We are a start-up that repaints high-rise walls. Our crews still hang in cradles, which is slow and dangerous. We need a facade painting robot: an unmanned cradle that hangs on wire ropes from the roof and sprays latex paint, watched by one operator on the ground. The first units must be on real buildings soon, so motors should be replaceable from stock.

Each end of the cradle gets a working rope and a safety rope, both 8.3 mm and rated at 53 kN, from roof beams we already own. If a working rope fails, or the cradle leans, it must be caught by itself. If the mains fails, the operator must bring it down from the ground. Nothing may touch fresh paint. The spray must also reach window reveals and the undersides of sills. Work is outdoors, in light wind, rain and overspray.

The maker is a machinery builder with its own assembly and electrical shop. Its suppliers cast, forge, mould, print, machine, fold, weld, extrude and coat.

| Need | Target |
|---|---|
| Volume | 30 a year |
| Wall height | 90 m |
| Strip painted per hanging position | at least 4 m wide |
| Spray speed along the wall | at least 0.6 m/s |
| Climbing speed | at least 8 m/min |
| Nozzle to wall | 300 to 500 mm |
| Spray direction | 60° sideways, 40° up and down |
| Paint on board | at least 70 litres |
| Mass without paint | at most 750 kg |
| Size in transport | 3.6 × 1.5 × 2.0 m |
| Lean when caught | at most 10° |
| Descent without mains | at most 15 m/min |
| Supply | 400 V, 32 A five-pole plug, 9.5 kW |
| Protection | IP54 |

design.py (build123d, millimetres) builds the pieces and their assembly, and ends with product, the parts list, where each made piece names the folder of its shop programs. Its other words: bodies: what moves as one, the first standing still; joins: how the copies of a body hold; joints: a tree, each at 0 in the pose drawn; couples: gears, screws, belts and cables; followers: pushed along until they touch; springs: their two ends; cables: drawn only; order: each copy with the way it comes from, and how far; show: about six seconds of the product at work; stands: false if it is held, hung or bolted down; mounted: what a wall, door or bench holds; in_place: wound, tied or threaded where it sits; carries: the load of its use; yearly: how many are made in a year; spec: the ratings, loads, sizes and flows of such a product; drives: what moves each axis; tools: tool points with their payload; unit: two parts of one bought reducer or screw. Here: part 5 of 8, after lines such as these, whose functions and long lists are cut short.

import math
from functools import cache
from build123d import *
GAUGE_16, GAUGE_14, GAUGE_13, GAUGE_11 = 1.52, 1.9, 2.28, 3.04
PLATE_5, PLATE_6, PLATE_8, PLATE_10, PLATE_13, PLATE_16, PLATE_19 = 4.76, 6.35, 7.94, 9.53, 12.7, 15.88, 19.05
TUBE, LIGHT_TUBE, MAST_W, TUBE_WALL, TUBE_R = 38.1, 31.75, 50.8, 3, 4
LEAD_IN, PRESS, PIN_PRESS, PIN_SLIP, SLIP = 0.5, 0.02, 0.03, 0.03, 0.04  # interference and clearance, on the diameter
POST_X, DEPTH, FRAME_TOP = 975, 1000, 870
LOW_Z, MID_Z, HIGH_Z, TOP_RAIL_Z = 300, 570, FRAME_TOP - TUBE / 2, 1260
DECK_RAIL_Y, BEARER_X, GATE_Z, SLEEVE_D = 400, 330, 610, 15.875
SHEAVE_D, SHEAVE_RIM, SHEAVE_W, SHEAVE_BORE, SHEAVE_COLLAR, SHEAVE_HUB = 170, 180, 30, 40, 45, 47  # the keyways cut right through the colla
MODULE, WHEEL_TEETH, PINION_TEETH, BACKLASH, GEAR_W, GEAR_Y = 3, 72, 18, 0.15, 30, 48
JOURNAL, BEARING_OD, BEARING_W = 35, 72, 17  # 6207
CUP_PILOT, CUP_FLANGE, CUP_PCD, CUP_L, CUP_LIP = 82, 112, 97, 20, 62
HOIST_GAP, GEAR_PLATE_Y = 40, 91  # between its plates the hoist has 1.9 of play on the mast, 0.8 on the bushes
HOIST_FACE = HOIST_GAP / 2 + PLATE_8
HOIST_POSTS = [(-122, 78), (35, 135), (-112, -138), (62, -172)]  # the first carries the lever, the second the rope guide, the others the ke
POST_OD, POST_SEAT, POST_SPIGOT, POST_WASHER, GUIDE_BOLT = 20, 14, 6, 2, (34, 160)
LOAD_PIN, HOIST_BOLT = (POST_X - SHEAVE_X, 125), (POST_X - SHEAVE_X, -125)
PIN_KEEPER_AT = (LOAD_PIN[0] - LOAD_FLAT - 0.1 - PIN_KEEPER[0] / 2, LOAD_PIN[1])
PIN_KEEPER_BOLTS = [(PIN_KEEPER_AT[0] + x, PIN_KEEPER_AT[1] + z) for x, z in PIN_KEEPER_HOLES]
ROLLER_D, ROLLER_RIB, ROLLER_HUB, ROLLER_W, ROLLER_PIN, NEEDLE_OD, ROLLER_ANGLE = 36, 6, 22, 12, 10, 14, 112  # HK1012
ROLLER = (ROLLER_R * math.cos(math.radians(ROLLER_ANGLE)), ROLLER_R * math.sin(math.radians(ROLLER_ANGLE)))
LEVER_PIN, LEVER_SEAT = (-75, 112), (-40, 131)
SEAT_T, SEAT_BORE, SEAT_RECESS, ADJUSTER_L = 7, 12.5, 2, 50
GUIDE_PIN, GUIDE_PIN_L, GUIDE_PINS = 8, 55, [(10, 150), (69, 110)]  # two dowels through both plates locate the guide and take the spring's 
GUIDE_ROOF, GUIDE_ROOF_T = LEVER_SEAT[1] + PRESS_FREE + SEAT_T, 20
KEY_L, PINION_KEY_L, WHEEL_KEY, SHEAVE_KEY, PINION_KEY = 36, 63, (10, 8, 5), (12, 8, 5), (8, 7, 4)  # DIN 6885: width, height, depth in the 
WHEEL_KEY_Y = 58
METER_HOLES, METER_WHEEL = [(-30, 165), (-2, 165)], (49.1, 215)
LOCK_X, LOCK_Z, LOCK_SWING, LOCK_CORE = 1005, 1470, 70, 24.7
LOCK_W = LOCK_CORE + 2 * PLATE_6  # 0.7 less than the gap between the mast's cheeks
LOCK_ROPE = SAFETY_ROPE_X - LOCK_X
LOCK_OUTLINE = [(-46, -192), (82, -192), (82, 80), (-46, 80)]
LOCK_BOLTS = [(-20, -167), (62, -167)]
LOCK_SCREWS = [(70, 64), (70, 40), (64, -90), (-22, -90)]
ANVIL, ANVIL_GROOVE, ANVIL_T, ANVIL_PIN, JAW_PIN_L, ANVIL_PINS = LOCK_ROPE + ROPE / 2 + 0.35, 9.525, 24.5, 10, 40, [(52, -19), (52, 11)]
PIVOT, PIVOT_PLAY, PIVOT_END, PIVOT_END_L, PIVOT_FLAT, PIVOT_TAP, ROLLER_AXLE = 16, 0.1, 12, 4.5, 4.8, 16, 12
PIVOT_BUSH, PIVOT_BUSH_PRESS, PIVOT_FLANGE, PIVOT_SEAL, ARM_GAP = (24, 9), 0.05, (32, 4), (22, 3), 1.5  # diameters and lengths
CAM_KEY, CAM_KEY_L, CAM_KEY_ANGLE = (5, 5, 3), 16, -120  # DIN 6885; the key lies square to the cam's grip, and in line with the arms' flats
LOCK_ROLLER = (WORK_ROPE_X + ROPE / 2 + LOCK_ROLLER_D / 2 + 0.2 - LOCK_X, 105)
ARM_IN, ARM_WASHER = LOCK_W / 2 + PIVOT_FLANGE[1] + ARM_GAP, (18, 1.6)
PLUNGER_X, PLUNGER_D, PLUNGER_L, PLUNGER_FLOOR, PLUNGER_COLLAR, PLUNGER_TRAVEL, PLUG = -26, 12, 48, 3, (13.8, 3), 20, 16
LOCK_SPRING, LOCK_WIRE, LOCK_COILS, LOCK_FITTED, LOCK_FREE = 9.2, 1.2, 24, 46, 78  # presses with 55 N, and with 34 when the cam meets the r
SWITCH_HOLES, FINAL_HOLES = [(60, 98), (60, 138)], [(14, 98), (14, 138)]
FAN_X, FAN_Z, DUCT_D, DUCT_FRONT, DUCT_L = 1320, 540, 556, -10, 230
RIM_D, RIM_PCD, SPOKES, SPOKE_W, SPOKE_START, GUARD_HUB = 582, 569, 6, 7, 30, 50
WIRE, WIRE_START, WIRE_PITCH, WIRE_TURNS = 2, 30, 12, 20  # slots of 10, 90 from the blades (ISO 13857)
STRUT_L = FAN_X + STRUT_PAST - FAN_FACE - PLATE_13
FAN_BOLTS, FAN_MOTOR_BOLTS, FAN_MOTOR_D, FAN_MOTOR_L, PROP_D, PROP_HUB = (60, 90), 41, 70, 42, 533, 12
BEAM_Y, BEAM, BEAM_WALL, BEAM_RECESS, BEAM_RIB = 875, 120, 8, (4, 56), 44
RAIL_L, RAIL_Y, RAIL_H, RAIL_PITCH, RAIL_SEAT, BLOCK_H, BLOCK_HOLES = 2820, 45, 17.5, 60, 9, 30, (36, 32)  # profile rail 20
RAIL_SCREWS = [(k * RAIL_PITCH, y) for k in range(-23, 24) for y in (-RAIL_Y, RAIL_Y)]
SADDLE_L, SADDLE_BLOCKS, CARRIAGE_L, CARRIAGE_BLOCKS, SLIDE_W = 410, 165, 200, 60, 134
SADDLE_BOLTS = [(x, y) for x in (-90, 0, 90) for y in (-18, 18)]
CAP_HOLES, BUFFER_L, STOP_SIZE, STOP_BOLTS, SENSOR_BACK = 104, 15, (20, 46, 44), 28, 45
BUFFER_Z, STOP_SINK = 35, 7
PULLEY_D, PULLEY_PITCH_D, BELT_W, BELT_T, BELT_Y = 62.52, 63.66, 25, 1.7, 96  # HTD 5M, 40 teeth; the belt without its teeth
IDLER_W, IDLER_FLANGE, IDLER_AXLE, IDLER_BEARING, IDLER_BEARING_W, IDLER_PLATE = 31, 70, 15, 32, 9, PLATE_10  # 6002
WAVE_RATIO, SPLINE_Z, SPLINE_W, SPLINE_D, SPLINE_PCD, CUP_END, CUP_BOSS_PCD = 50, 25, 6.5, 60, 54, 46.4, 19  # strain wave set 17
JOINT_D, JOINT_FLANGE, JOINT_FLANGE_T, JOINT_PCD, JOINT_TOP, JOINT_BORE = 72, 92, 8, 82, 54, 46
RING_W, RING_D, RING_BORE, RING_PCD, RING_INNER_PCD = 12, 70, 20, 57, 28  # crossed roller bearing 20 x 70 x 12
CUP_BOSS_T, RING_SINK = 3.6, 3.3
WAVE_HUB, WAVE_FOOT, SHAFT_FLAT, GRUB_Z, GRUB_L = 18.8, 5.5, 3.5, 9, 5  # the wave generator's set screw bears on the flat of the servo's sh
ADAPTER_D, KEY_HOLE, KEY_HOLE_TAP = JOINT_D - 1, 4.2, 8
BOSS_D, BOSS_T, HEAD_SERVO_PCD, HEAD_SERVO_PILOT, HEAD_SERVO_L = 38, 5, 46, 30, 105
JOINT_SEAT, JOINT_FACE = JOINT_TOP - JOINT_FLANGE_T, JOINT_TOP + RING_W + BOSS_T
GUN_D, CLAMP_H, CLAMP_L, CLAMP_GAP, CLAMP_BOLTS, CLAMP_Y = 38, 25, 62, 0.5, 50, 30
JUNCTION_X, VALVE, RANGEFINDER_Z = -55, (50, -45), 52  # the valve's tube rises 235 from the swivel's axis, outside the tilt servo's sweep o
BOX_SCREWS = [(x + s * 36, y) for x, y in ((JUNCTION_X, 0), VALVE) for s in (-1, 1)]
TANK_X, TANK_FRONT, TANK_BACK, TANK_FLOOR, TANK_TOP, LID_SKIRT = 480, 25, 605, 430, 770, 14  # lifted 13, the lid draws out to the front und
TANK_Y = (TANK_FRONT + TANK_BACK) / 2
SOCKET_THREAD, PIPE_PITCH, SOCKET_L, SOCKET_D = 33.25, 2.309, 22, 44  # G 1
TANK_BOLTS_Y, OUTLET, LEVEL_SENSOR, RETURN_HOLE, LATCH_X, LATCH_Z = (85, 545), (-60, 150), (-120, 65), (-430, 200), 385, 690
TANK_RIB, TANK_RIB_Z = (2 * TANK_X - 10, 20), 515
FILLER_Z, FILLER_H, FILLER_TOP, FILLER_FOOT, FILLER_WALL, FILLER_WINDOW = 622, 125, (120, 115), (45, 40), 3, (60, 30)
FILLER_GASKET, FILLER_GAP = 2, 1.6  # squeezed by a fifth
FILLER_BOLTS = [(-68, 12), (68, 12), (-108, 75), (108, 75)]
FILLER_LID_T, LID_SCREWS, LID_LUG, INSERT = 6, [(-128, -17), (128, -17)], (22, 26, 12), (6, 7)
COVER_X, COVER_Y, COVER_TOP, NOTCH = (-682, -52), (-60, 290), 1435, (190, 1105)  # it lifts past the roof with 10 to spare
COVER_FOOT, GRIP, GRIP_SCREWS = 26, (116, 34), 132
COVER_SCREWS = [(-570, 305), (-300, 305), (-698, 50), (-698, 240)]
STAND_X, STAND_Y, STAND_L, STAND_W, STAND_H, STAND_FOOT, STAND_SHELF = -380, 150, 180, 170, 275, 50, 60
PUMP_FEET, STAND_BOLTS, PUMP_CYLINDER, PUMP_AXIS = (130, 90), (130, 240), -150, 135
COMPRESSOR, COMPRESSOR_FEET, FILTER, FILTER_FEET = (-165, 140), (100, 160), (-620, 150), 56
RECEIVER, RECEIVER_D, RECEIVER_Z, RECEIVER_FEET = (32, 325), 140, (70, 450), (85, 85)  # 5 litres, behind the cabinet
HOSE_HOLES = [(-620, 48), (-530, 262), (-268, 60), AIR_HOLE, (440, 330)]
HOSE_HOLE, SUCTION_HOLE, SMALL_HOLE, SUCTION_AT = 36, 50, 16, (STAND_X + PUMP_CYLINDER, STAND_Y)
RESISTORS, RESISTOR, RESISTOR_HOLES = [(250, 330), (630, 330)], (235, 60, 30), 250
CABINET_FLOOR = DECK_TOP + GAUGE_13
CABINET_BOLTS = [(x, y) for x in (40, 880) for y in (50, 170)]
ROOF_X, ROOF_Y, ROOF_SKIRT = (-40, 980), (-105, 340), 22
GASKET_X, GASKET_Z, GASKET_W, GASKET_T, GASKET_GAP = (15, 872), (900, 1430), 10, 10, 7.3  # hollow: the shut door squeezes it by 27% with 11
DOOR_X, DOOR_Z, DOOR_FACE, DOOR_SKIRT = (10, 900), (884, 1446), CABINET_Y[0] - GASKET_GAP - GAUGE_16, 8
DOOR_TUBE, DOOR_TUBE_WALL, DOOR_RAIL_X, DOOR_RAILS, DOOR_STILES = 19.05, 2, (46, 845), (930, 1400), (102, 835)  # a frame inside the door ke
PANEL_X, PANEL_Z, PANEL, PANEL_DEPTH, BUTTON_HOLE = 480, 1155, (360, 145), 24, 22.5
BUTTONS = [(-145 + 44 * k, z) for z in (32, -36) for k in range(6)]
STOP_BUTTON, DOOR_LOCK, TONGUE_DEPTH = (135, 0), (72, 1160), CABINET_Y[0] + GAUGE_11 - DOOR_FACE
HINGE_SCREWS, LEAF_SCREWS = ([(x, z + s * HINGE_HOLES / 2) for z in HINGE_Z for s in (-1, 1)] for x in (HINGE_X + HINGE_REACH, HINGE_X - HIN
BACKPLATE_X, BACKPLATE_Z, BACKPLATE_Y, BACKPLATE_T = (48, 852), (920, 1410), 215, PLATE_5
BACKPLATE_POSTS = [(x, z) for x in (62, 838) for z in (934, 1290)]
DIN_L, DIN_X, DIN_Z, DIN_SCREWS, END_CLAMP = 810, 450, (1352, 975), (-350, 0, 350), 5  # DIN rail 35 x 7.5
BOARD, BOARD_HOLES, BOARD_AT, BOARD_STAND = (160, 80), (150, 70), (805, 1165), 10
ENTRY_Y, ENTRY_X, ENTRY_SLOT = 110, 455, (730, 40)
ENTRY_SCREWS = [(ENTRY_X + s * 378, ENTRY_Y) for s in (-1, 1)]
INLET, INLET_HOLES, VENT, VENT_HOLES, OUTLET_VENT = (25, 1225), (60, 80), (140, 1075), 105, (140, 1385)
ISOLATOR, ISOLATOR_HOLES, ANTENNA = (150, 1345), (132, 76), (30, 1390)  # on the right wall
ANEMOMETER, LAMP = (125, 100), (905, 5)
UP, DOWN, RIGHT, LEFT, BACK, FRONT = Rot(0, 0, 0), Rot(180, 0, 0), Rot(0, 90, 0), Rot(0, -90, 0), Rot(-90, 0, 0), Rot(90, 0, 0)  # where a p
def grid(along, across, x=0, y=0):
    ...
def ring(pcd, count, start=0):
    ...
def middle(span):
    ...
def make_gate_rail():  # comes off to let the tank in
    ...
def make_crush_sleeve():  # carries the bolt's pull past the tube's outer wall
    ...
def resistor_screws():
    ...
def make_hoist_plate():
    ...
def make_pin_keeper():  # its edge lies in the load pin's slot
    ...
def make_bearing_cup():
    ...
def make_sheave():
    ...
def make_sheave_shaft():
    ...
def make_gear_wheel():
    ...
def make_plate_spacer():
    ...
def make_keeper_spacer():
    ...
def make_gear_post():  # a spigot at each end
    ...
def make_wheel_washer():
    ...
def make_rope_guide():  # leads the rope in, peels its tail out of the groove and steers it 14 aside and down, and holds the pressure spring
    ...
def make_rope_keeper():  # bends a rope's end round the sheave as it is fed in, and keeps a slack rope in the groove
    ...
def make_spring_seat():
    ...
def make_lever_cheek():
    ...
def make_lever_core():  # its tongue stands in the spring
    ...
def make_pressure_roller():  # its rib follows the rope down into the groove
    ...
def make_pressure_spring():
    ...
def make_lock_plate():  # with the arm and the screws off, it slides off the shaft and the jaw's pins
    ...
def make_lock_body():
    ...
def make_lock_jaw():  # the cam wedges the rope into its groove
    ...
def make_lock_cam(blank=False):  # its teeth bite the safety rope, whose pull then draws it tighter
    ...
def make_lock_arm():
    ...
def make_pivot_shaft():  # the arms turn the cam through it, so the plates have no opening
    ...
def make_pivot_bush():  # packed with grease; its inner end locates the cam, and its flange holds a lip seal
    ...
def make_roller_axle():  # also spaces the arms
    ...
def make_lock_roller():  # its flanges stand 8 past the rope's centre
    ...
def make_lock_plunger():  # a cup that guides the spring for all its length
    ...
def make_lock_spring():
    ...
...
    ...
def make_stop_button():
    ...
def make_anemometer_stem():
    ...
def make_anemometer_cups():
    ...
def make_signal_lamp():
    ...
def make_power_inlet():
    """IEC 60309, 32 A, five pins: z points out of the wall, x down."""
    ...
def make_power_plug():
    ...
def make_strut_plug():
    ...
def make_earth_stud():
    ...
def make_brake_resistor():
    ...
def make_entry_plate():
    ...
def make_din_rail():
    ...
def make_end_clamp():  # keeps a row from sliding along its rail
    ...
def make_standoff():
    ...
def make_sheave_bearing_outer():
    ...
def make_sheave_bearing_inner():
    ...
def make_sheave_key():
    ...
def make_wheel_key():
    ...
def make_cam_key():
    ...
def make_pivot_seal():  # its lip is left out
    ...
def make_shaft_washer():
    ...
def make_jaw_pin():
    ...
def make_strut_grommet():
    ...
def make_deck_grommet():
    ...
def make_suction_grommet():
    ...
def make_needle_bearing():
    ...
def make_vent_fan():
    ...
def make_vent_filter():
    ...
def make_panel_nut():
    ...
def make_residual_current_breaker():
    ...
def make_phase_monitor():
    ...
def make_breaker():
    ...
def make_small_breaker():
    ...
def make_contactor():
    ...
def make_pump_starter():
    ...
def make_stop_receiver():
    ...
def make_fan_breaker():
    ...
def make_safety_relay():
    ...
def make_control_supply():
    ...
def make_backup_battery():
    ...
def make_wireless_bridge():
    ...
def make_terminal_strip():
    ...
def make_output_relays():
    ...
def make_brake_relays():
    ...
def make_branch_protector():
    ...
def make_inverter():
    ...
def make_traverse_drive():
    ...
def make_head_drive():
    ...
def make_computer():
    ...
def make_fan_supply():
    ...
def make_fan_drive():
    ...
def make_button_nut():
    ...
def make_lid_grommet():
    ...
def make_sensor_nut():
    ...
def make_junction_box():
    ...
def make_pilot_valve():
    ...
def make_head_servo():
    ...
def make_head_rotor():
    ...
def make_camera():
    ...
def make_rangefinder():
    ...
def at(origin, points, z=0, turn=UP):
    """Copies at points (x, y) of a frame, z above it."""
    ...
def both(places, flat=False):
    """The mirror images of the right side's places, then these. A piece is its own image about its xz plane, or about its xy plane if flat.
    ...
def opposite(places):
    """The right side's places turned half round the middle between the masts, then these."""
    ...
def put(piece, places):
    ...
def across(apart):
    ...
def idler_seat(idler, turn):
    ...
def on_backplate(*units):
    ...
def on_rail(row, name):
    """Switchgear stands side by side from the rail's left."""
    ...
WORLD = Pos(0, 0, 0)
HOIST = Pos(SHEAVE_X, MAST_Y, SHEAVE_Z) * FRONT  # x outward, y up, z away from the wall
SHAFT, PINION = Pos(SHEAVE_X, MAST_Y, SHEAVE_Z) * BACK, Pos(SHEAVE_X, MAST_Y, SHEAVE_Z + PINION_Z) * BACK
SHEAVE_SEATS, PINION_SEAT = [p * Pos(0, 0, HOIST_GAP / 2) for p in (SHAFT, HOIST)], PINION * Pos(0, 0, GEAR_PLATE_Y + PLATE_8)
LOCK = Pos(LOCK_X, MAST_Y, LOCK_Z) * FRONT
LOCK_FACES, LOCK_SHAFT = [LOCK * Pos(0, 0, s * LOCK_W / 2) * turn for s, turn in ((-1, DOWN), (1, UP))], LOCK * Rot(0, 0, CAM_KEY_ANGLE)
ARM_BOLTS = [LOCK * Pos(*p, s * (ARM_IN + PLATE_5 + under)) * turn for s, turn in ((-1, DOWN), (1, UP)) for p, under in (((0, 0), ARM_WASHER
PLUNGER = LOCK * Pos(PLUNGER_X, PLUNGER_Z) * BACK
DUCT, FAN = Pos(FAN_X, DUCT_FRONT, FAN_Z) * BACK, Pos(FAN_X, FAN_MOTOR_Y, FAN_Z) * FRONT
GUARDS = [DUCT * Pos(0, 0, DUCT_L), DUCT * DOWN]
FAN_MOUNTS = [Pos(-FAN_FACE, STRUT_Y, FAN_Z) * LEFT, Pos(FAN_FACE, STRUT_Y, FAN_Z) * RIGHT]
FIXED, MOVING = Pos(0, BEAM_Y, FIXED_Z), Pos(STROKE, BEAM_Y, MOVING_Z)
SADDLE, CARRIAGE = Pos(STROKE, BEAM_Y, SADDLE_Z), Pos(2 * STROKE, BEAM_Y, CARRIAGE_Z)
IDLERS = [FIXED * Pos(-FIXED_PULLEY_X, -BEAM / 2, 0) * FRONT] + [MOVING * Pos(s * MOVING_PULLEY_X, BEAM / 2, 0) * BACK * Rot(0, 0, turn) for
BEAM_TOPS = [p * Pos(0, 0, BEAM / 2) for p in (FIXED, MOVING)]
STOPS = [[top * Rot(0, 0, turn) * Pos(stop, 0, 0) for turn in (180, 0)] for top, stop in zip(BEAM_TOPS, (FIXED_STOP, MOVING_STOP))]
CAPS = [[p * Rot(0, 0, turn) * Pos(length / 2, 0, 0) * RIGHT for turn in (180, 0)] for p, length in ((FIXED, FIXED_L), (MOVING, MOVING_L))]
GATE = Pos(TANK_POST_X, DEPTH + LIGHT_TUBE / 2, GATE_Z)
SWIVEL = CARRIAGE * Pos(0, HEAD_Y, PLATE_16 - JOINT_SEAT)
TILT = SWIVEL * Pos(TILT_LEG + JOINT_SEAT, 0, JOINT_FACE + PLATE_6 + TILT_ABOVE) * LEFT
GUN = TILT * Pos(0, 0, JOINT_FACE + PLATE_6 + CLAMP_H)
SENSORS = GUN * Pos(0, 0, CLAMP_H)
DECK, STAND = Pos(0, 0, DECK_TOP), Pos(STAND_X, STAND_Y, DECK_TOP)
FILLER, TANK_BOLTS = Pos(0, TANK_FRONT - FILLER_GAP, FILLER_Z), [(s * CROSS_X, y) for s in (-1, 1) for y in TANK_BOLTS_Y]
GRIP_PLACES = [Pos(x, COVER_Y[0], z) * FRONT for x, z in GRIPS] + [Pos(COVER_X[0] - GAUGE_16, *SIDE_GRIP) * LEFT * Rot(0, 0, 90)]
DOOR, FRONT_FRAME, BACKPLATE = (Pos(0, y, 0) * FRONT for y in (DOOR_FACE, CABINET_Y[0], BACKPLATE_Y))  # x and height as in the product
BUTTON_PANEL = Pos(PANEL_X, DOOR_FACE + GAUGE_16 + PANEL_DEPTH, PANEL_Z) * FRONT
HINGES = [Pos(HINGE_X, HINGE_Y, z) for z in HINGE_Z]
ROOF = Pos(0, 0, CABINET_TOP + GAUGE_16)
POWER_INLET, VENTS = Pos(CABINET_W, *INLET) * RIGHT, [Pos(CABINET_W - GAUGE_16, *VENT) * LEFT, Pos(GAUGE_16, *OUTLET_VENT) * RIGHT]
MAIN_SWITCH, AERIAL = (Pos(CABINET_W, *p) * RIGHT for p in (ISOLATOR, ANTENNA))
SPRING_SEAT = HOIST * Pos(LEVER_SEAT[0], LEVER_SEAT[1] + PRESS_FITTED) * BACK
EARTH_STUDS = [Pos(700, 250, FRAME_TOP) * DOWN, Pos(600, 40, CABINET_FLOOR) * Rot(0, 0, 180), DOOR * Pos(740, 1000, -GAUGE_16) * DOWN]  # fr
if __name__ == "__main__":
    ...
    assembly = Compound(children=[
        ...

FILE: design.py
        *put(make_sheave_bearing_inner(), both([SHEAVE_SEATS[0]])),  # Sheave bearing inner
        *put(make_sheave_shaft(), both([SHAFT])),  # Sheave shaft
        *put(make_sheave_key(), both([SHAFT * Rot(0, 0, turn) * Pos(SHEAVE_BORE / 2 - SHEAVE_KEY[2], 0, 0) for turn in (0, 180)])),  # Sheave key
        *put(make_sheave(), both([SHAFT])),  # Sheave
        *put(make_wheel_key(), both([SHAFT * Rot(0, 0, turn) * Pos(JOURNAL / 2 - WHEEL_KEY[2], 0, WHEEL_KEY_Y) for turn in (0, 180)])),  # Wheel key
        *put(make_gear_wheel(), both([SHAFT * Pos(0, 0, GEAR_Y)])),  # Gear wheel
        *put(make_wheel_washer(), both([SHAFT * Pos(0, 0, GEAR_Y + GEAR_W)])),  # Wheel washer
        *put(hex_bolt(10, 25), both([SHAFT * Pos(0, 0, GEAR_Y + GEAR_W + 5)])),  # Bolt M10x25
        *put(make_keeper_spacer(), both(at(HOIST, HOIST_POSTS[2:], -HOIST_GAP / 2))),  # Keeper spacer
        *put(make_rope_keeper(), both([HOIST], flat=True)),  # Rope keeper
        *put(make_keeper_spacer(), both(at(HOIST, HOIST_POSTS[2:], PLATE_10 / 2))),  # Keeper spacer
        *put(make_lever_cheek(), both([HOIST * Pos(0, 0, -PLATE_13)], flat=True)),  # Lever cheek
        *put(dowel(ROLLER_PIN, 45), both(at(HOIST, [ROLLER], LEAD_IN - 1.5 * PLATE_13))),  # Pin 10x45
        *put(dowel(ROLLER_PIN, 35), both(at(HOIST, [LEVER_PIN], -35 / 2))),  # Pin 10x35
        *put(make_lever_core(), both([HOIST], flat=True)),  # Lever core
        *put(make_pressure_roller(), both(at(HOIST, [ROLLER]))),  # Pressure roller
        *put(make_needle_bearing(), both(at(HOIST, [ROLLER], -ROLLER_W / 2))),  # Needle bearing
        *put(make_lever_cheek(), both([HOIST * Pos(0, 0, PLATE_13)], flat=True)),  # Lever cheek
        *put(make_plate_spacer(), both(at(HOIST, HOIST_POSTS[:1], -HOIST_GAP / 2))),  # Plate spacer
        *put(make_pressure_spring(), both([HOIST * Pos(*LEVER_SEAT) * BACK])),  # Pressure spring
        *put(make_spring_seat(), both([SPRING_SEAT])),  # Spring seat
        *put(make_rope_guide(), opposite([HOIST])),  # Rope guide
        *put(dowel(GUIDE_PIN, GUIDE_PIN_L), both(at(HOIST, GUIDE_PINS, -GUIDE_PIN_L / 2))),  # Guide pin
        *put(make_hoist_plate(), both([HOIST * Pos(0, 0, (HOIST_GAP + PLATE_8) / 2)], flat=True)),  # Hoist plate
        *put(make_bearing_cup(), both([SHEAVE_SEATS[1]])),  # Bearing cup
        *put(cap_screw(6, 20), both(at(SHEAVE_SEATS[1], ring(CUP_PCD, 4, 45), CUP_L))),  # Screw M6x20
        *put(make_sheave_bearing_outer(), both([SHEAVE_SEATS[1]])),  # Sheave bearing outer
        *put(make_sheave_bearing_inner(), both([SHEAVE_SEATS[1]])),  # Sheave bearing inner
        *put(cap_screw(10, 70), both(at(HOIST, [GUIDE_BOLT], HOIST_FACE))),  # Screw M10x70
        *put(lock_nut(10), both(at(HOIST, [GUIDE_BOLT], -HOIST_FACE, DOWN))),  # Nut M10
        *put(cap_screw(10, 150), both(at(HOIST, HOIST_POSTS, HOIST_FACE))),  # Screw M10x150
        *put(make_gear_post(), both(at(HOIST, HOIST_POSTS, -middle((HOIST_FACE, GEAR_PLATE_Y))))),  # Gear post
        *put(plain_nut(12), both([HOIST * Pos(LEVER_SEAT[0], GUIDE_ROOF + GUIDE_ROOF_T) * BACK])),  # Jam nut M12
        *put(hex_bolt(12, ADJUSTER_L), both([SPRING_SEAT * Pos(0, 0, SEAT_T - SEAT_RECESS + ADJUSTER_L)])),  # Bolt M12x50
        *put(make_post_washer(), both(at(HOIST, HOIST_POSTS, -GEAR_PLATE_Y - PLATE_8, DOWN))),  # Washer M10
        *put(lock_nut(10), both(at(HOIST, HOIST_POSTS, -GEAR_PLATE_Y - PLATE_8 - POST_WASHER, DOWN))),  # Nut M10
        *put(make_load_pin(), both(at(HOIST, [LOAD_PIN], HOIST_FACE))),  # Load pin
        *put(make_pin_keeper(), both(at(HOIST, [PIN_KEEPER_AT], HOIST_FACE))),  # Pin keeper
        *put(hex_bolt(6, 12), both(at(HOIST, PIN_KEEPER_BOLTS, HOIST_FACE + PLATE_5))),  # Bolt M6x12
        *put(lock_nut(16), both(at(HOIST, [LOAD_PIN], -HOIST_FACE, DOWN))),  # Nut M16
        *put(hex_bolt(12, 75), both(at(HOIST, [HOIST_BOLT], HOIST_FACE))),  # Bolt M12x75
        *put(lock_nut(12), both(at(HOIST, [HOIST_BOLT], -HOIST_FACE, DOWN))),  # Nut M12
        *put(make_rope_meter(), opposite([HOIST * Pos(0, 0, HOIST_FACE)])),  # Rope meter
        *put(cap_screw(5, 10), opposite(at(HOIST, METER_HOLES, HOIST_FACE + 4))),  # Screw M5x10
        *put(make_lock_body(), opposite([LOCK])),  # Lock body
        *put(make_rope_bush(), opposite([LOCK * Pos(LOCK_ROPE, z) * turn for z, turn in ((LOCK_OUTLINE[2][1], BACK), (LOCK_OUTLINE[0][1], FRONT))])),  # Rope bush
        *put(make_lock_plate(), opposite([LOCK * Pos(0, 0, -(LOCK_CORE + PLATE_6) / 2)])),  # Lock plate
        *put(make_jaw_pin(), opposite(at(LOCK, ANVIL_PINS, -JAW_PIN_L / 2))),  # Jaw pin
        *put(make_lock_jaw(), opposite([LOCK])),  # Lock jaw
        *put(make_lock_cam(), opposite([LOCK])),  # Lock cam
        *put(make_lock_plate(), opposite([LOCK * Pos(0, 0, (LOCK_CORE + PLATE_6) / 2)])),  # Lock plate
        *put(make_switch_bracket(), opposite([LOCK * Pos(0, 0, (LOCK_W + PLATE_5) / 2)])),  # Switch bracket
        *put(cap_screw(6, 50), opposite(at(LOCK, LOCK_SCREWS[:2], LOCK_W / 2 + PLATE_5) + at(LOCK, LOCK_SCREWS[2:], LOCK_W / 2))),  # Screw M6x50
        *put(lock_nut(6), opposite(at(LOCK, LOCK_SCREWS, -LOCK_W / 2, DOWN))),  # Nut M6
        *put(make_lock_plunger(), opposite([PLUNGER])),  # Lock plunger
        *put(make_lock_spring(), opposite([PLUNGER * Pos(0, 0, PLUNGER_FLOOR)])),  # Lock spring
        *put(set_screw(PLUG, PLUG), opposite([PLUNGER * Pos(0, 0, PLUNGER_FLOOR + LOCK_FITTED + PLUG)])),  # Set screw M16x16
        *put(make_pivot_bush(), opposite(LOCK_FACES)),  # Pivot bush
        *put(make_pivot_seal(), opposite([face * Pos(0, 0, PIVOT_FLANGE[1] - PIVOT_SEAL[1]) for face in LOCK_FACES])),  # Pivot seal
        *put(make_pivot_shaft(), opposite([LOCK_SHAFT])),  # Pivot shaft
        *put(make_cam_key(), opposite([LOCK_SHAFT * Pos(PIVOT / 2 - CAM_KEY[2], 0, 0)])),  # Cam key
        *put(make_lock_arm(), opposite([LOCK * Pos(0, 0, -ARM_IN - PLATE_5 / 2)])),  # Lock arm
        *put(make_roller_axle(), opposite(at(LOCK, [LOCK_ROLLER]))),  # Roller axle
        *put(make_lock_roller(), opposite(at(LOCK, [LOCK_ROLLER]))),  # Lock roller
        *put(make_lock_arm(), opposite([LOCK * Pos(0, 0, ARM_IN + PLATE_5 / 2)])),  # Lock arm
        *put(make_shaft_washer(), opposite([bolt * Pos(0, 0, -ARM_WASHER[1]) for bolt in ARM_BOLTS[::2]])),  # Shaft washer
        *put(hex_bolt(6, 16), opposite(ARM_BOLTS)),  # Bolt M6x16
        *put(make_limit_switch(), opposite([LOCK * Pos(0, 0, LOCK_W / 2)])),  # Limit switch
        *put(make_final_switch(), opposite([LOCK * Pos(0, 0, LOCK_W / 2)])),  # Final switch
        *put(cap_screw(4, 30), opposite(at(LOCK, SWITCH_HOLES + FINAL_HOLES, LOCK_W / 2 - 22, DOWN))),  # Screw M4x30
        *put(hex_bolt(12, 70), both(at(LOCK, LOCK_BOLTS, TUBE / 2 + PLATE_6))),  # Bolt M12x70
        *put(lock_nut(12), both(at(LOCK, LOCK_BOLTS, -TUBE / 2 - PLATE_6, DOWN))),  # Nut M12
        *put(make_duct(), both([DUCT])),  # Duct
        *put(make_duct_rim(), both([DUCT])),  # Duct rim
        *put(make_duct_rim(), both([DUCT * Pos(0, 0, DUCT_L - PLATE_5)])),  # Duct rim
        *put(make_fan_strut(), [p * Pos(0, 0, PLATE_13 + STRUT_L / 2) for p in FAN_MOUNTS]),  # Fan strut
        *put(make_strut_flange(), FAN_MOUNTS),  # Strut flange
        *put(make_duct_rib(), both([Pos(FAN_X - DUCT_D / 2, DUCT_FRONT + PLATE_5, FAN_Z)], flat=True)),  # Duct rib
        *put(make_motor_plate(), both([FAN * DOWN])),  # Motor plate
        *put(make_strut_boss(), both([GUARDS[0] * DOWN])),  # Strut boss
        *put(make_strut_plug(), [p * Pos(0, 0, PLATE_13 + STRUT_L) for p in FAN_MOUNTS]),  # Strut plug
        *put(make_fan_stator(), both([FAN])),  # Fan stator
        *put(make_fan_bell(), both([FAN])),  # Fan bell
        *put(cap_screw(4, 12), both(at(FAN, grid(FAN_MOTOR_BOLTS, FAN_MOTOR_BOLTS), -PLATE_6, DOWN))),  # Screw M4x12
        *put(make_propeller(), both([FAN * Pos(0, 0, FAN_MOTOR_L)])),  # Propeller
        *put(cap_screw(3, 16), both(at(FAN, ring(22, 4), FAN_MOTOR_L + PROP_HUB))),  # Screw M3x16
        *put(make_guard_frame(), both(GUARDS[:1])),  # Guard frame
        *put(make_guard_wire(), both([GUARDS[0] * Pos(0, 0, GAUGE_11 + WIRE / 2)])),  # Guard wire
        *put(make_guard_frame(), both(GUARDS[1:])),  # Guard frame
        *put(make_guard_wire(), both([GUARDS[1] * Pos(0, 0, GAUGE_11 + WIRE / 2)])),  # Guard wire
        *put(button_screw(4, 8), both([p for guard in GUARDS for p in at(guard, ring(RIM_PCD, SPOKES, SPOKE_START), GAUGE_11)])),  # Button screw M4x8
        *put(cap_screw(6, 20), both([GUARDS[0] * Pos(0, 0, GAUGE_11)])),  # Screw M6x20
        *put(hex_bolt(10, 25), [p for mount in FAN_MOUNTS for p in at(mount, grid(FAN_BOLTS[1], FAN_BOLTS[0]), -PLATE_10, DOWN)]),  # Bolt M10x25
        *put(make_strut_grommet(), [p * Pos(0, 0, -PLATE_10) * DOWN for p in FAN_MOUNTS]),  # Strut grommet
        *put(make_deck_grommet(), at(DECK, HOSE_HOLES)),  # Deck grommet
        *put(make_suction_grommet(), at(DECK, [SUCTION_AT])),  # Suction grommet

        *put(make_pump(), [STAND * Pos(0, 0, STAND_H)]),  # Pump
        *put(make_pump_leg(), [STAND * Rot(0, 0, turn) for turn in (180, 0)]),  # Pump leg
        *put(hex_bolt(8, 16), at(STAND, grid(*PUMP_FEET), STAND_H - PLATE_5, DOWN)),  # Bolt M8x16
        *put(hex_bolt(8, 20), at(STAND, grid(*STAND_BOLTS), PLATE_5)),  # Bolt M8x20
        *put(lock_nut(8), at(STAND, grid(*STAND_BOLTS), -GAUGE_11, DOWN)),  # Nut M8
        *put(make_paint_filter(), at(DECK, [FILTER])),  # Paint filter
        *put(make_compressor(), at(DECK, [COMPRESSOR])),  # Compressor
        *put(make_air_receiver(), at(DECK, [RECEIVER])),  # Air receiver
        *put(hex_bolt(6, 12), at(DECK, grid(*RECEIVER_FEET, *RECEIVER), -GAUGE_11, DOWN)),  # Bolt M6x12
        *put(cap_screw(6, 12), at(DECK, grid(*COMPRESSOR_FEET, *COMPRESSOR) + [(FILTER[0], FILTER[1] + s * FILTER_FEET / 2) for s in (-1, 1)], -GAUGE_11, DOWN)),  # Screw M6x12
        *put(make_cover_hood(), [WORLD]),  # Cover hood
        *put(make_cover_back(), [WORLD]),  # Cover back
        *put(make_cover_side(), [WORLD]),  # Cover side
        *put(make_cover_end(), [Pos(COVER_X[1], middle(COVER_Y), middle((NOTCH[1], COVER_TOP))) * RIGHT]),  # Cover end
        *put(make_grip(), GRIP_PLACES),  # Grip
        *put(tapping_screw(), [p for grip in GRIP_PLACES for p in at(grip, [(-GRIP_SCREWS / 2, 0), (GRIP_SCREWS / 2, 0)], 2)]),  # Tapping screw
        *put(button_screw(6, 12), at(DECK, COVER_SCREWS, GAUGE_16)),  # Button screw M6x12
        *put(make_brake_resistor(), at(DECK, RESISTORS)),  # Brake resistor
        *put(cap_screw(5, 12), at(DECK, resistor_screws(), 2)),  # Screw M5x12
        *put(lock_nut(5), at(DECK, resistor_screws(), -GAUGE_11, DOWN)),  # Nut M5
        *put(make_cabinet_shell(), [WORLD]),  # Cabinet shell
        *put(make_cabinet_floor(), [DECK]),  # Cabinet floor
        *put(make_backplate_post(), at(BACKPLATE, BACKPLATE_POSTS, -BACKPLATE_T, DOWN)),  # Backplate post
        *put(make_cabinet_front(), [FRONT_FRAME * Pos(0, 0, -GAUGE_11)]),  # Cabinet front
        *put(plain_nut(5), at(FRONT_FRAME, HINGE_SCREWS, -GAUGE_11, DOWN)),  # Weld nut M5
        *put(plain_nut(4), at(DECK, ENTRY_SCREWS, 0, DOWN)),  # Weld nut M4
        *put(make_earth_stud(), EARTH_STUDS[1:2]),  # Earth stud
        *put(make_roof(), [ROOF * Pos(middle(ROOF_X), middle(ROOF_Y)) * DOWN]),  # Roof
        *put(make_entry_plate(), [Pos(ENTRY_X, ENTRY_Y, CABINET_FLOOR)]),  # Entry plate
        *put(cap_screw(4, 12), at(WORLD, ENTRY_SCREWS, CABINET_FLOOR + 6)),  # Screw M4x12
        *put(make_vent_fan(), [VENTS[0]]),  # Vent fan
        *put(make_vent_filter(), [VENTS[1]]),  # Vent filter
        *put(button_screw(4, 10), [p for vent in VENTS for p in at(vent, grid(VENT_HOLES, VENT_HOLES), -GAUGE_16, DOWN)]),  # Button screw M4x10
        *put(make_power_inlet(), [POWER_INLET]),  # Power inlet
        *put(cap_screw(5, 16), at(POWER_INLET, grid(*INLET_HOLES), 6)),  # Screw M5x16
        *put(lock_nut(5), at(POWER_INLET, grid(*INLET_HOLES), -GAUGE_16, DOWN)),  # Nut M5
        *put(make_isolator(), [MAIN_SWITCH]),  # Isolator
        *put(cap_screw(5, 16), at(MAIN_SWITCH, grid(*ISOLATOR_HOLES), 6)),  # Screw M5x16
        *put(lock_nut(5), at(MAIN_SWITCH, grid(*ISOLATOR_HOLES), -GAUGE_16, DOWN)),  # Nut M5
        *put(make_antenna(), [AERIAL]),  # Antenna
        *put(make_panel_nut(), [AERIAL * Pos(0, 0, -GAUGE_16) * DOWN]),  # Panel nut
        *put(make_anemometer_stem(), at(ROOF, [ANEMOMETER])),  # Anemometer stem
        *put(make_anemometer_cups(), at(ROOF, [ANEMOMETER])),  # Anemometer cups
        *put(make_signal_lamp(), at(ROOF, [LAMP])),  # Signal lamp
        *put(make_panel_nut(), at(ROOF, [ANEMOMETER, LAMP], -GAUGE_16, DOWN)),  # Panel nut
        *put(make_backplate(), [BACKPLATE * Pos(0, 0, -BACKPLATE_T)]),  # Backplate
        *put(make_din_rail(), at(BACKPLATE, [(DIN_X, z) for z in DIN_Z])),  # Din rail
        *put(button_screw(4, 6), at(BACKPLATE, din_screws(), 1)),  # Button screw M4x6
        *put(make_residual_current_breaker(), on_rail(0, "Residual current breaker")),  # Residual current breaker
        *put(make_phase_monitor(), on_rail(0, "Phase monitor")),  # Phase monitor
        *put(make_breaker(), on_rail(0, "Breaker")),  # Breaker
        *put(make_small_breaker(), on_rail(0, "Small breaker")),  # Small breaker
        *put(make_contactor(), on_rail(0, "Contactor")),  # Contactor
        *put(make_pump_starter(), on_rail(0, "Pump starter")),  # Pump starter
        *put(make_safety_relay(), on_rail(0, "Safety relay")),  # Safety relay
        *put(make_stop_receiver(), on_rail(0, "Stop receiver")),  # Stop receiver
        *put(make_fan_breaker(), on_rail(0, "Fan breaker")),  # Fan breaker
        *put(make_control_supply(), on_rail(0, "Control supply")),  # Control supply
        *put(make_backup_battery(), on_rail(0, "Backup battery")),  # Backup battery
        *put(make_wireless_bridge(), on_rail(0, "Wireless bridge")),  # Wireless bridge
        *put(make_terminal_strip(), on_rail(1, "Terminal strip")),  # Terminal strip
        *put(make_output_relays(), on_rail(1, "Output relays")),  # Output relays
        *put(make_brake_relays(), on_rail(1, "Brake relays")),  # Brake relays
        *put(make_branch_protector(), on_rail(0, "Branch protector")),  # Branch protector
        *put(make_end_clamp(), on_rail(0, "End clamp") + on_rail(1, "End clamp")),  # End clamp
        *put(make_inverter(), on_backplate("left inverter", "right inverter")),  # Inverter
        *put(make_traverse_drive(), on_backplate("traverse")),  # Traverse drive
        *put(make_head_drive(), on_backplate("swivel", "tilt")),  # Head drive
        *put(make_computer(), on_backplate("computer")),  # Computer
        *put(make_fan_supply(), on_backplate("fan supply")),  # Fan supply
        *put(make_fan_drive(), on_backplate("left fan", "right fan")),  # Fan drive
        *put(cap_screw(4, 8), at(BACKPLATE, unit_screws(), 2)),  # Screw M4x8
        *put(make_standoff(), at(BACKPLATE, board_screws())),  # Standoff
        *put(make_sensor_board(), at(BACKPLATE, [BOARD_AT], BOARD_STAND, Rot(0, 0, 90))),  # Sensor board
        *put(cap_screw(3, 6), at(BACKPLATE, board_screws(), BOARD_STAND + 1.6)),  # Screw M3x6
        *put(cap_screw(6, 20), at(BACKPLATE, BACKPLATE_POSTS)),  # Screw M6x20
        *put(hex_bolt(8, 20), at(WORLD, CABINET_BOLTS, CABINET_FLOOR)),  # Bolt M8x20
        *put(lock_nut(8), at(WORLD, CABINET_BOLTS, FRAME_TOP, DOWN)),  # Nut M8
        *put(make_door(), [Pos(middle(DOOR_X), DOOR_FACE, middle(DOOR_Z)) * BACK]),  # Door
        *put(make_door_rail(), at(DOOR, [(middle(DOOR_RAIL_X), z) for z in DOOR_RAILS], -GAUGE_16 - DOOR_TUBE / 2, RIGHT)),  # Door rail
        *put(make_door_stile(), at(DOOR, [(x, middle(DOOR_RAILS)) for x in DOOR_STILES], -GAUGE_16 - DOOR_TUBE / 2, BACK)),  # Door stile
        *put(make_button_panel(), [BUTTON_PANEL]),  # Button panel
        *put(make_panel_end(), [BUTTON_PANEL * Rot(0, 0, turn) * Pos(PANEL[0] / 2 - GAUGE_16, 0, PANEL_DEPTH / 2) * RIGHT for turn in (180, 0)]),  # Panel end
        *put(make_earth_stud(), EARTH_STUDS[2:]),  # Earth stud
        *put(make_door_gasket(), [Pos(middle(GASKET_X), DOOR_FACE + GAUGE_16, middle(GASKET_Z)) * BACK]),  # Door gasket
        *put(make_push_button(), at(BUTTON_PANEL, BUTTONS, GAUGE_16)),  # Push button
        *put(make_stop_button(), at(BUTTON_PANEL, [STOP_BUTTON], GAUGE_16)),  # Stop button
        *put(make_button_nut(), at(BUTTON_PANEL, BUTTONS + [STOP_BUTTON], 0, DOWN)),  # Button nut
        *put(make_hinge_block(), HINGES),  # Hinge block
        *put(make_hinge_leaf(), HINGES),  # Hinge leaf
        *put(button_screw(5, 12), at(DOOR, LEAF_SCREWS, 4)),  # Button screw M5x12
        *put(lock_nut(5), at(DOOR, LEAF_SCREWS, -GAUGE_16, DOWN)),  # Nut M5
        *put(make_lock_barrel(), at(DOOR, [DOOR_LOCK])),  # Lock barrel
        *put(make_lock_spindle(), at(DOOR, [DOOR_LOCK])),  # Lock spindle
        *put(make_panel_nut(), at(DOOR, [DOOR_LOCK], -GAUGE_16, DOWN)),  # Panel nut
        *put(make_lock_tongue(), at(DOOR, [DOOR_LOCK], -TONGUE_DEPTH, DOWN)),  # Lock tongue
        *put(cap_screw(5, 8), at(DOOR, [DOOR_LOCK], -TONGUE_DEPTH - 3, DOWN)),  # Screw M5x8
        *put(button_screw(5, 25), at(DOOR, HINGE_SCREWS, 4)),  # Button screw M5x25
        *put(make_power_plug(), [POWER_INLET * Pos(50, 0, 46) * RIGHT]),  # Power plug
        *put(make_tank_wrap(), [WORLD]),  # Tank wrap
        *put(make_tank_end(), [Pos(0, TANK_Y, 0) * Rot(0, 0, turn) for turn in (180, 0)]),  # Tank end
        *put(make_tank_rib(), [Pos(0, TANK_FRONT, TANK_RIB_Z) * FRONT]),  # Tank rib
        *put(make_tank_socket(), at(WORLD, [OUTLET], TANK_FLOOR, DOWN)),  # Tank socket
        *put(make_tank_valve(), at(WORLD, [OUTLET], TANK_FLOOR - SOCKET_L)),  # Tank valve
        *put(make_filler_gasket(), [FILLER * FRONT * Pos(0, 0, -FILLER_GAP)]),  # Filler gasket
        *put(make_filler(), [FILLER]),  # Filler
        *put(make_insert(), at(FILLER, LID_SCREWS, FILLER_H)),  # Insert M5
        *put(cap_screw(5, 16), at(FILLER * FRONT, FILLER_BOLTS, FILLER_WALL + 1)),  # Screw M5x16
        *put(lock_nut(5), at(FILLER * FRONT, FILLER_BOLTS, -FILLER_GAP - GAUGE_14, DOWN)),  # Nut M5
        *put(make_filler_lid(), [FILLER * Pos(0, 0, FILLER_H)]),  # Filler lid
        *put(make_thumb_screw(), at(FILLER, LID_SCREWS, FILLER_H + FILLER_LID_T)),  # Thumb screw
        *put(make_tank_lid(), [Pos(0, TANK_Y, TANK_TOP + GAUGE_16) * DOWN]),  # Tank lid
        *put(make_lid_grommet(), at(WORLD, [RETURN_HOLE], TANK_TOP + GAUGE_16)),  # Lid grommet
        *put(make_level_sensor(), at(WORLD, [LEVEL_SENSOR], TANK_TOP + GAUGE_16)),  # Level sensor
        *put(make_sensor_nut(), at(WORLD, [LEVEL_SENSOR], TANK_TOP, DOWN)),  # Sensor nut
        *put(make_tank_latch(), [Pos(s * LATCH_X, TANK_FRONT, LATCH_Z) for s in (-1, 1)]),  # Tank latch
        *put(cap_screw(8, 16), at(WORLD, TANK_BOLTS, LOW_Z + TUBE / 2 - TUBE_WALL, DOWN)),  # Screw M8x16
        *put(lock_nut(8), at(WORLD, TANK_BOLTS, LOW_Z + TUBE / 2 + GAUGE_14)),  # Nut M8
        *put(make_gate_rail(), [Pos(0, DEPTH + LIGHT_TUBE, GATE_Z) * RIGHT]),  # Gate rail
        *put(make_crush_sleeve(), both([GATE * turn * Pos(0, 0, TUBE_WALL) for turn in (BACK, FRONT)])),  # Crush sleeve
        *put(hex_bolt(8, 80), both([GATE * BACK * Pos(0, 0, LIGHT_TUBE + 1)])),  # Bolt M8x80
        *put(lock_nut(8), both([GATE * FRONT * Pos(0, 0, LIGHT_TUBE + 1)])),  # Nut M8
        *put(make_fixed_beam(), [FIXED]),  # Fixed beam
        *put(make_rail(), at(BEAM_TOPS[0], [(0, -RAIL_Y), (0, RAIL_Y)])),  # Rail
        *put(cap_screw(5, 16), at(BEAM_TOPS[0], RAIL_SCREWS, RAIL_SEAT)),  # Screw M5x16
        *put(make_beam_cap(), CAPS[0]),  # Beam cap
        *put(cap_screw(4, 12), [p for cap in CAPS[0] for p in at(cap, grid(CAP_HOLES, CAP_HOLES), GAUGE_11)]),  # Screw M4x12
        *put(make_travel_switch(), [STOPS[0][1] * Pos(-SENSOR_BACK, 0, 0)]),  # Travel switch
        *put(cap_screw(3, 20), at(STOPS[0][1] * Pos(-SENSOR_BACK, 0, 0), across(10), 14)),  # Screw M3x20
        *put(make_stop_block(), [STOPS[0][1]]),  # Stop block
        *put(make_buffer(), [STOPS[0][1] * Pos(-STOP_SIZE[0] / 2, 0, BUFFER_Z) * LEFT]),  # Buffer
        *put(cap_screw(6, 45), at(STOPS[0][1], across(STOP_BOLTS), STOP_SIZE[2] - STOP_SINK)),  # Screw M6x45
        *put(make_moving_beam(), [MOVING]),  # Moving beam
        *put(make_rail(), at(BEAM_TOPS[1], [(0, -RAIL_Y), (0, RAIL_Y)])),  # Rail
        *put(cap_screw(5, 16), at(BEAM_TOPS[1], RAIL_SCREWS, RAIL_SEAT)),  # Screw M5x16
        *put(make_beam_cap(), CAPS[1]),  # Beam cap
        *put(cap_screw(4, 12), [p for cap in CAPS[1] for p in at(cap, grid(CAP_HOLES, CAP_HOLES), GAUGE_11)]),  # Screw M4x12
        *put(make_travel_switch(), [STOPS[1][1] * Pos(-SENSOR_BACK, 0, 0)]),  # Travel switch
        *put(cap_screw(3, 20), at(STOPS[1][1] * Pos(-SENSOR_BACK, 0, 0), across(10), 14)),  # Screw M3x20
        *put(make_stop_block(), [STOPS[1][1]]),  # Stop block
        *put(make_buffer(), [STOPS[1][1] * Pos(-STOP_SIZE[0] / 2, 0, BUFFER_Z) * LEFT]),  # Buffer
        *put(cap_screw(6, 45), at(STOPS[1][1], across(STOP_BOLTS), STOP_SIZE[2] - STOP_SINK)),  # Screw M6x45
        *put(make_saddle(), [SADDLE]),  # Saddle
        *put(make_rail_block(), at(SADDLE, grid(2 * SADDLE_BLOCKS, 2 * RAIL_Y), -BLOCK_H)),  # Rail block
        *put(cap_screw(5, 16), at(SADDLE, block_screws(SADDLE_BLOCKS), PLATE_16 - 5.5)),  # Screw M5x16
        *put(make_saddle_riser(), [SADDLE * Pos(0, 0, PLATE_16)]),  # Saddle riser
        *put(cap_screw(6, 35), at(SADDLE, SADDLE_BOLTS, 0, DOWN)),  # Screw M6x35
        *put(make_carriage(), [CARRIAGE]),  # Carriage
        *put(make_rail_block(), at(CARRIAGE, grid(2 * CARRIAGE_BLOCKS, 2 * RAIL_Y), -BLOCK_H)),  # Rail block
        *put(cap_screw(5, 16), at(CARRIAGE, block_screws(CARRIAGE_BLOCKS), PLATE_16 - 5.5)),  # Screw M5x16
        *put(make_junction_box(), at(CARRIAGE, [(JUNCTION_X, 0)], PLATE_16)),  # Junction box
        *put(make_pilot_valve(), at(CARRIAGE, [VALVE], PLATE_16)),  # Pilot valve
        *put(cap_screw(4, 12), at(CARRIAGE, BOX_SCREWS, PLATE_16 + 3)),  # Screw M4x12
        *put(make_joint_housing(), [SWIVEL]),  # Joint housing
        *put(cap_screw(4, 14), at(SWIVEL, ring(JOINT_PCD, 4, 45), JOINT_TOP)),  # Screw M4x14
        *put(make_output_hub(), [SWIVEL]),  # Output hub
        *put(make_flexspline(), [SWIVEL]),  # Flexspline
        *put(cap_screw(3, 10), at(SWIVEL, ring(CUP_BOSS_PCD, 6), CUP_END - CUP_BOSS_T, DOWN)),  # Screw M3x10
        *put(make_ring_outer(), [SWIVEL]),  # Ring outer
        *put(make_ring_inner(), [SWIVEL]),  # Ring inner
        *put(cap_screw(3, 16), at(SWIVEL, ring(RING_PCD, 6, 30), JOINT_TOP + RING_W - RING_SINK)),  # Screw M3x16
        *put(make_circular_spline(), [SWIVEL]),  # Circular spline
        *put(make_servo_adapter(), [SWIVEL]),  # Servo adapter
        *put(make_head_servo(), [SWIVEL]),  # Head servo
        *put(make_head_rotor(), [SWIVEL]),  # Head rotor
        *put(cap_screw(4, 12), at(SWIVEL * DOWN, ring(HEAD_SERVO_PCD, 2, -45), 6)),  # Screw M4x12
        *put(make_wave_generator(), [SWIVEL]),  # Wave generator
        *put(set_screw(3, GRUB_L), [SWIVEL * Pos(0, SHAFT_FLAT + GRUB_L, GRUB_Z) * BACK]),  # Set screw M3x5
        *put(set_screw(5, 6), [SWIVEL * Pos(0, ADAPTER_D / 2 - 0.3, GRUB_Z) * BACK]),  # Set screw M5x6
        *put(cap_screw(3, 30), at(SWIVEL, ring(SPLINE_PCD, 6), 0, DOWN)),  # Screw M3x30
        *put(make_output_boss(), [SWIVEL * Pos(0, 0, JOINT_TOP + RING_W)]),  # Output boss
        *put(cap_screw(4, 30), [SWIVEL * Pos(0, 0, JOINT_FACE + 3)]),  # Screw M4x30
        *put(make_tilt_bracket(), [SWIVEL * Pos(0, 0, JOINT_FACE)]),  # Tilt bracket
        *put(cap_screw(3, 30), at(SWIVEL, ring(RING_INNER_PCD, 6, 30), JOINT_FACE + PLATE_6)),  # Screw M3x30
        *put(make_joint_housing(), [TILT]),  # Joint housing
        *put(cap_screw(4, 14), at(TILT, ring(JOINT_PCD, 4, 45), JOINT_TOP)),  # Screw M4x14
        *put(make_output_hub(), [TILT]),  # Output hub
        *put(make_flexspline(), [TILT]),  # Flexspline
        *put(cap_screw(3, 10), at(TILT, ring(CUP_BOSS_PCD, 6), CUP_END - CUP_BOSS_T, DOWN)),  # Screw M3x10
        *put(make_ring_outer(), [TILT]),  # Ring outer
        *put(make_ring_inner(), [TILT]),  # Ring inner
        *put(cap_screw(3, 16), at(TILT, ring(RING_PCD, 6, 30), JOINT_TOP + RING_W - RING_SINK)),  # Screw M3x16
        *put(make_circular_spline(), [TILT]),  # Circular spline
        *put(make_servo_adapter(), [TILT]),  # Servo adapter
        *put(make_head_servo(), [TILT]),  # Head servo
        *put(make_head_rotor(), [TILT]),  # Head rotor
        *put(cap_screw(4, 12), at(TILT * DOWN, ring(HEAD_SERVO_PCD, 2, -45), 6)),  # Screw M4x12
        *put(make_wave_generator(), [TILT]),  # Wave generator
        *put(set_screw(3, GRUB_L), [TILT * Pos(0, SHAFT_FLAT + GRUB_L, GRUB_Z) * BACK]),  # Set screw M3x5
        *put(set_screw(5, 6), [TILT * Pos(0, ADAPTER_D / 2 - 0.3, GRUB_Z) * BACK]),  # Set screw M5x6
        *put(cap_screw(3, 30), at(TILT, ring(SPLINE_PCD, 6), 0, DOWN)),  # Screw M3x30
        *put(make_output_boss(), [TILT * Pos(0, 0, JOINT_TOP + RING_W)]),  # Output boss
        *put(cap_screw(4, 30), [TILT * Pos(0, 0, JOINT_FACE + 3)]),  # Screw M4x30
        *put(make_gun_cradle(), [TILT * Pos(0, 0, JOINT_FACE)]),  # Gun cradle
        *put(cap_screw(3, 30), at(TILT, ring(RING_INNER_PCD, 6, 30), JOINT_FACE + PLATE_6)),  # Screw M3x30
        *put(make_gun_clamp(), at(GUN, across(2 * CLAMP_Y), 0, BACK)),  # Gun clamp
        *put(make_spray_gun(), [GUN]),  # Spray gun
        *put(make_gun_clamp(), at(GUN, across(2 * CLAMP_Y), 0, FRONT)),  # Gun clamp
        *put(make_sensor_plate(), [SENSORS]),  # Sensor plate
        *put(make_camera(), [SENSORS * Pos(0, 0, GAUGE_11)]),  # Camera
        *put(make_rangefinder(), [SENSORS * Pos(RANGEFINDER_Z, 0, GAUGE_11)]),  # Rangefinder
        *put(cap_screw(3, 8), at(SENSORS, grid(RANGEFINDER_Z, 24, RANGEFINDER_Z / 2), 0, DOWN)),  # Screw M3x8
        *put(cap_screw(5, 60), at(SENSORS, grid(CLAMP_BOLTS, 2 * CLAMP_Y), GAUGE_11)),  # Screw M5x60
        *put(make_travel_switch(), [STOPS[1][0] * Pos(-SENSOR_BACK, 0, 0)]),  # Travel switch
        *put(cap_screw(3, 20), at(STOPS[1][0] * Pos(-SENSOR_BACK, 0, 0), across(10), 14)),  # Screw M3x20
        *put(make_stop_block(), [STOPS[1][0]]),  # Stop block
        *put(make_buffer(), [STOPS[1][0] * Pos(-STOP_SIZE[0] / 2, 0, BUFFER_Z) * LEFT]),  # Buffer
        *put(cap_screw(6, 45), at(STOPS[1][0], across(STOP_BOLTS), STOP_SIZE[2] - STOP_SINK)),  # Screw M6x45
        *put(make_idler(), [IDLERS[1] * Pos(0, 0, BELT_Y - BEAM / 2)]),  # Idler
        *put(bearing_ring(IDLER_AXLE, IDLER_BEARING, IDLER_BEARING_W, "outer"), [idler_seat(IDLERS[1], DOWN)]),  # Idler bearing outer
        *put(bearing_ring(IDLER_AXLE, IDLER_BEARING, IDLER_BEARING_W, "inner"), [idler_seat(IDLERS[1], DOWN)]),  # Idler bearing inner
        *put(bearing_ring(IDLER_AXLE, IDLER_BEARING, IDLER_BEARING_W, "outer"), [idler_seat(IDLERS[1], UP)]),  # Idler bearing outer
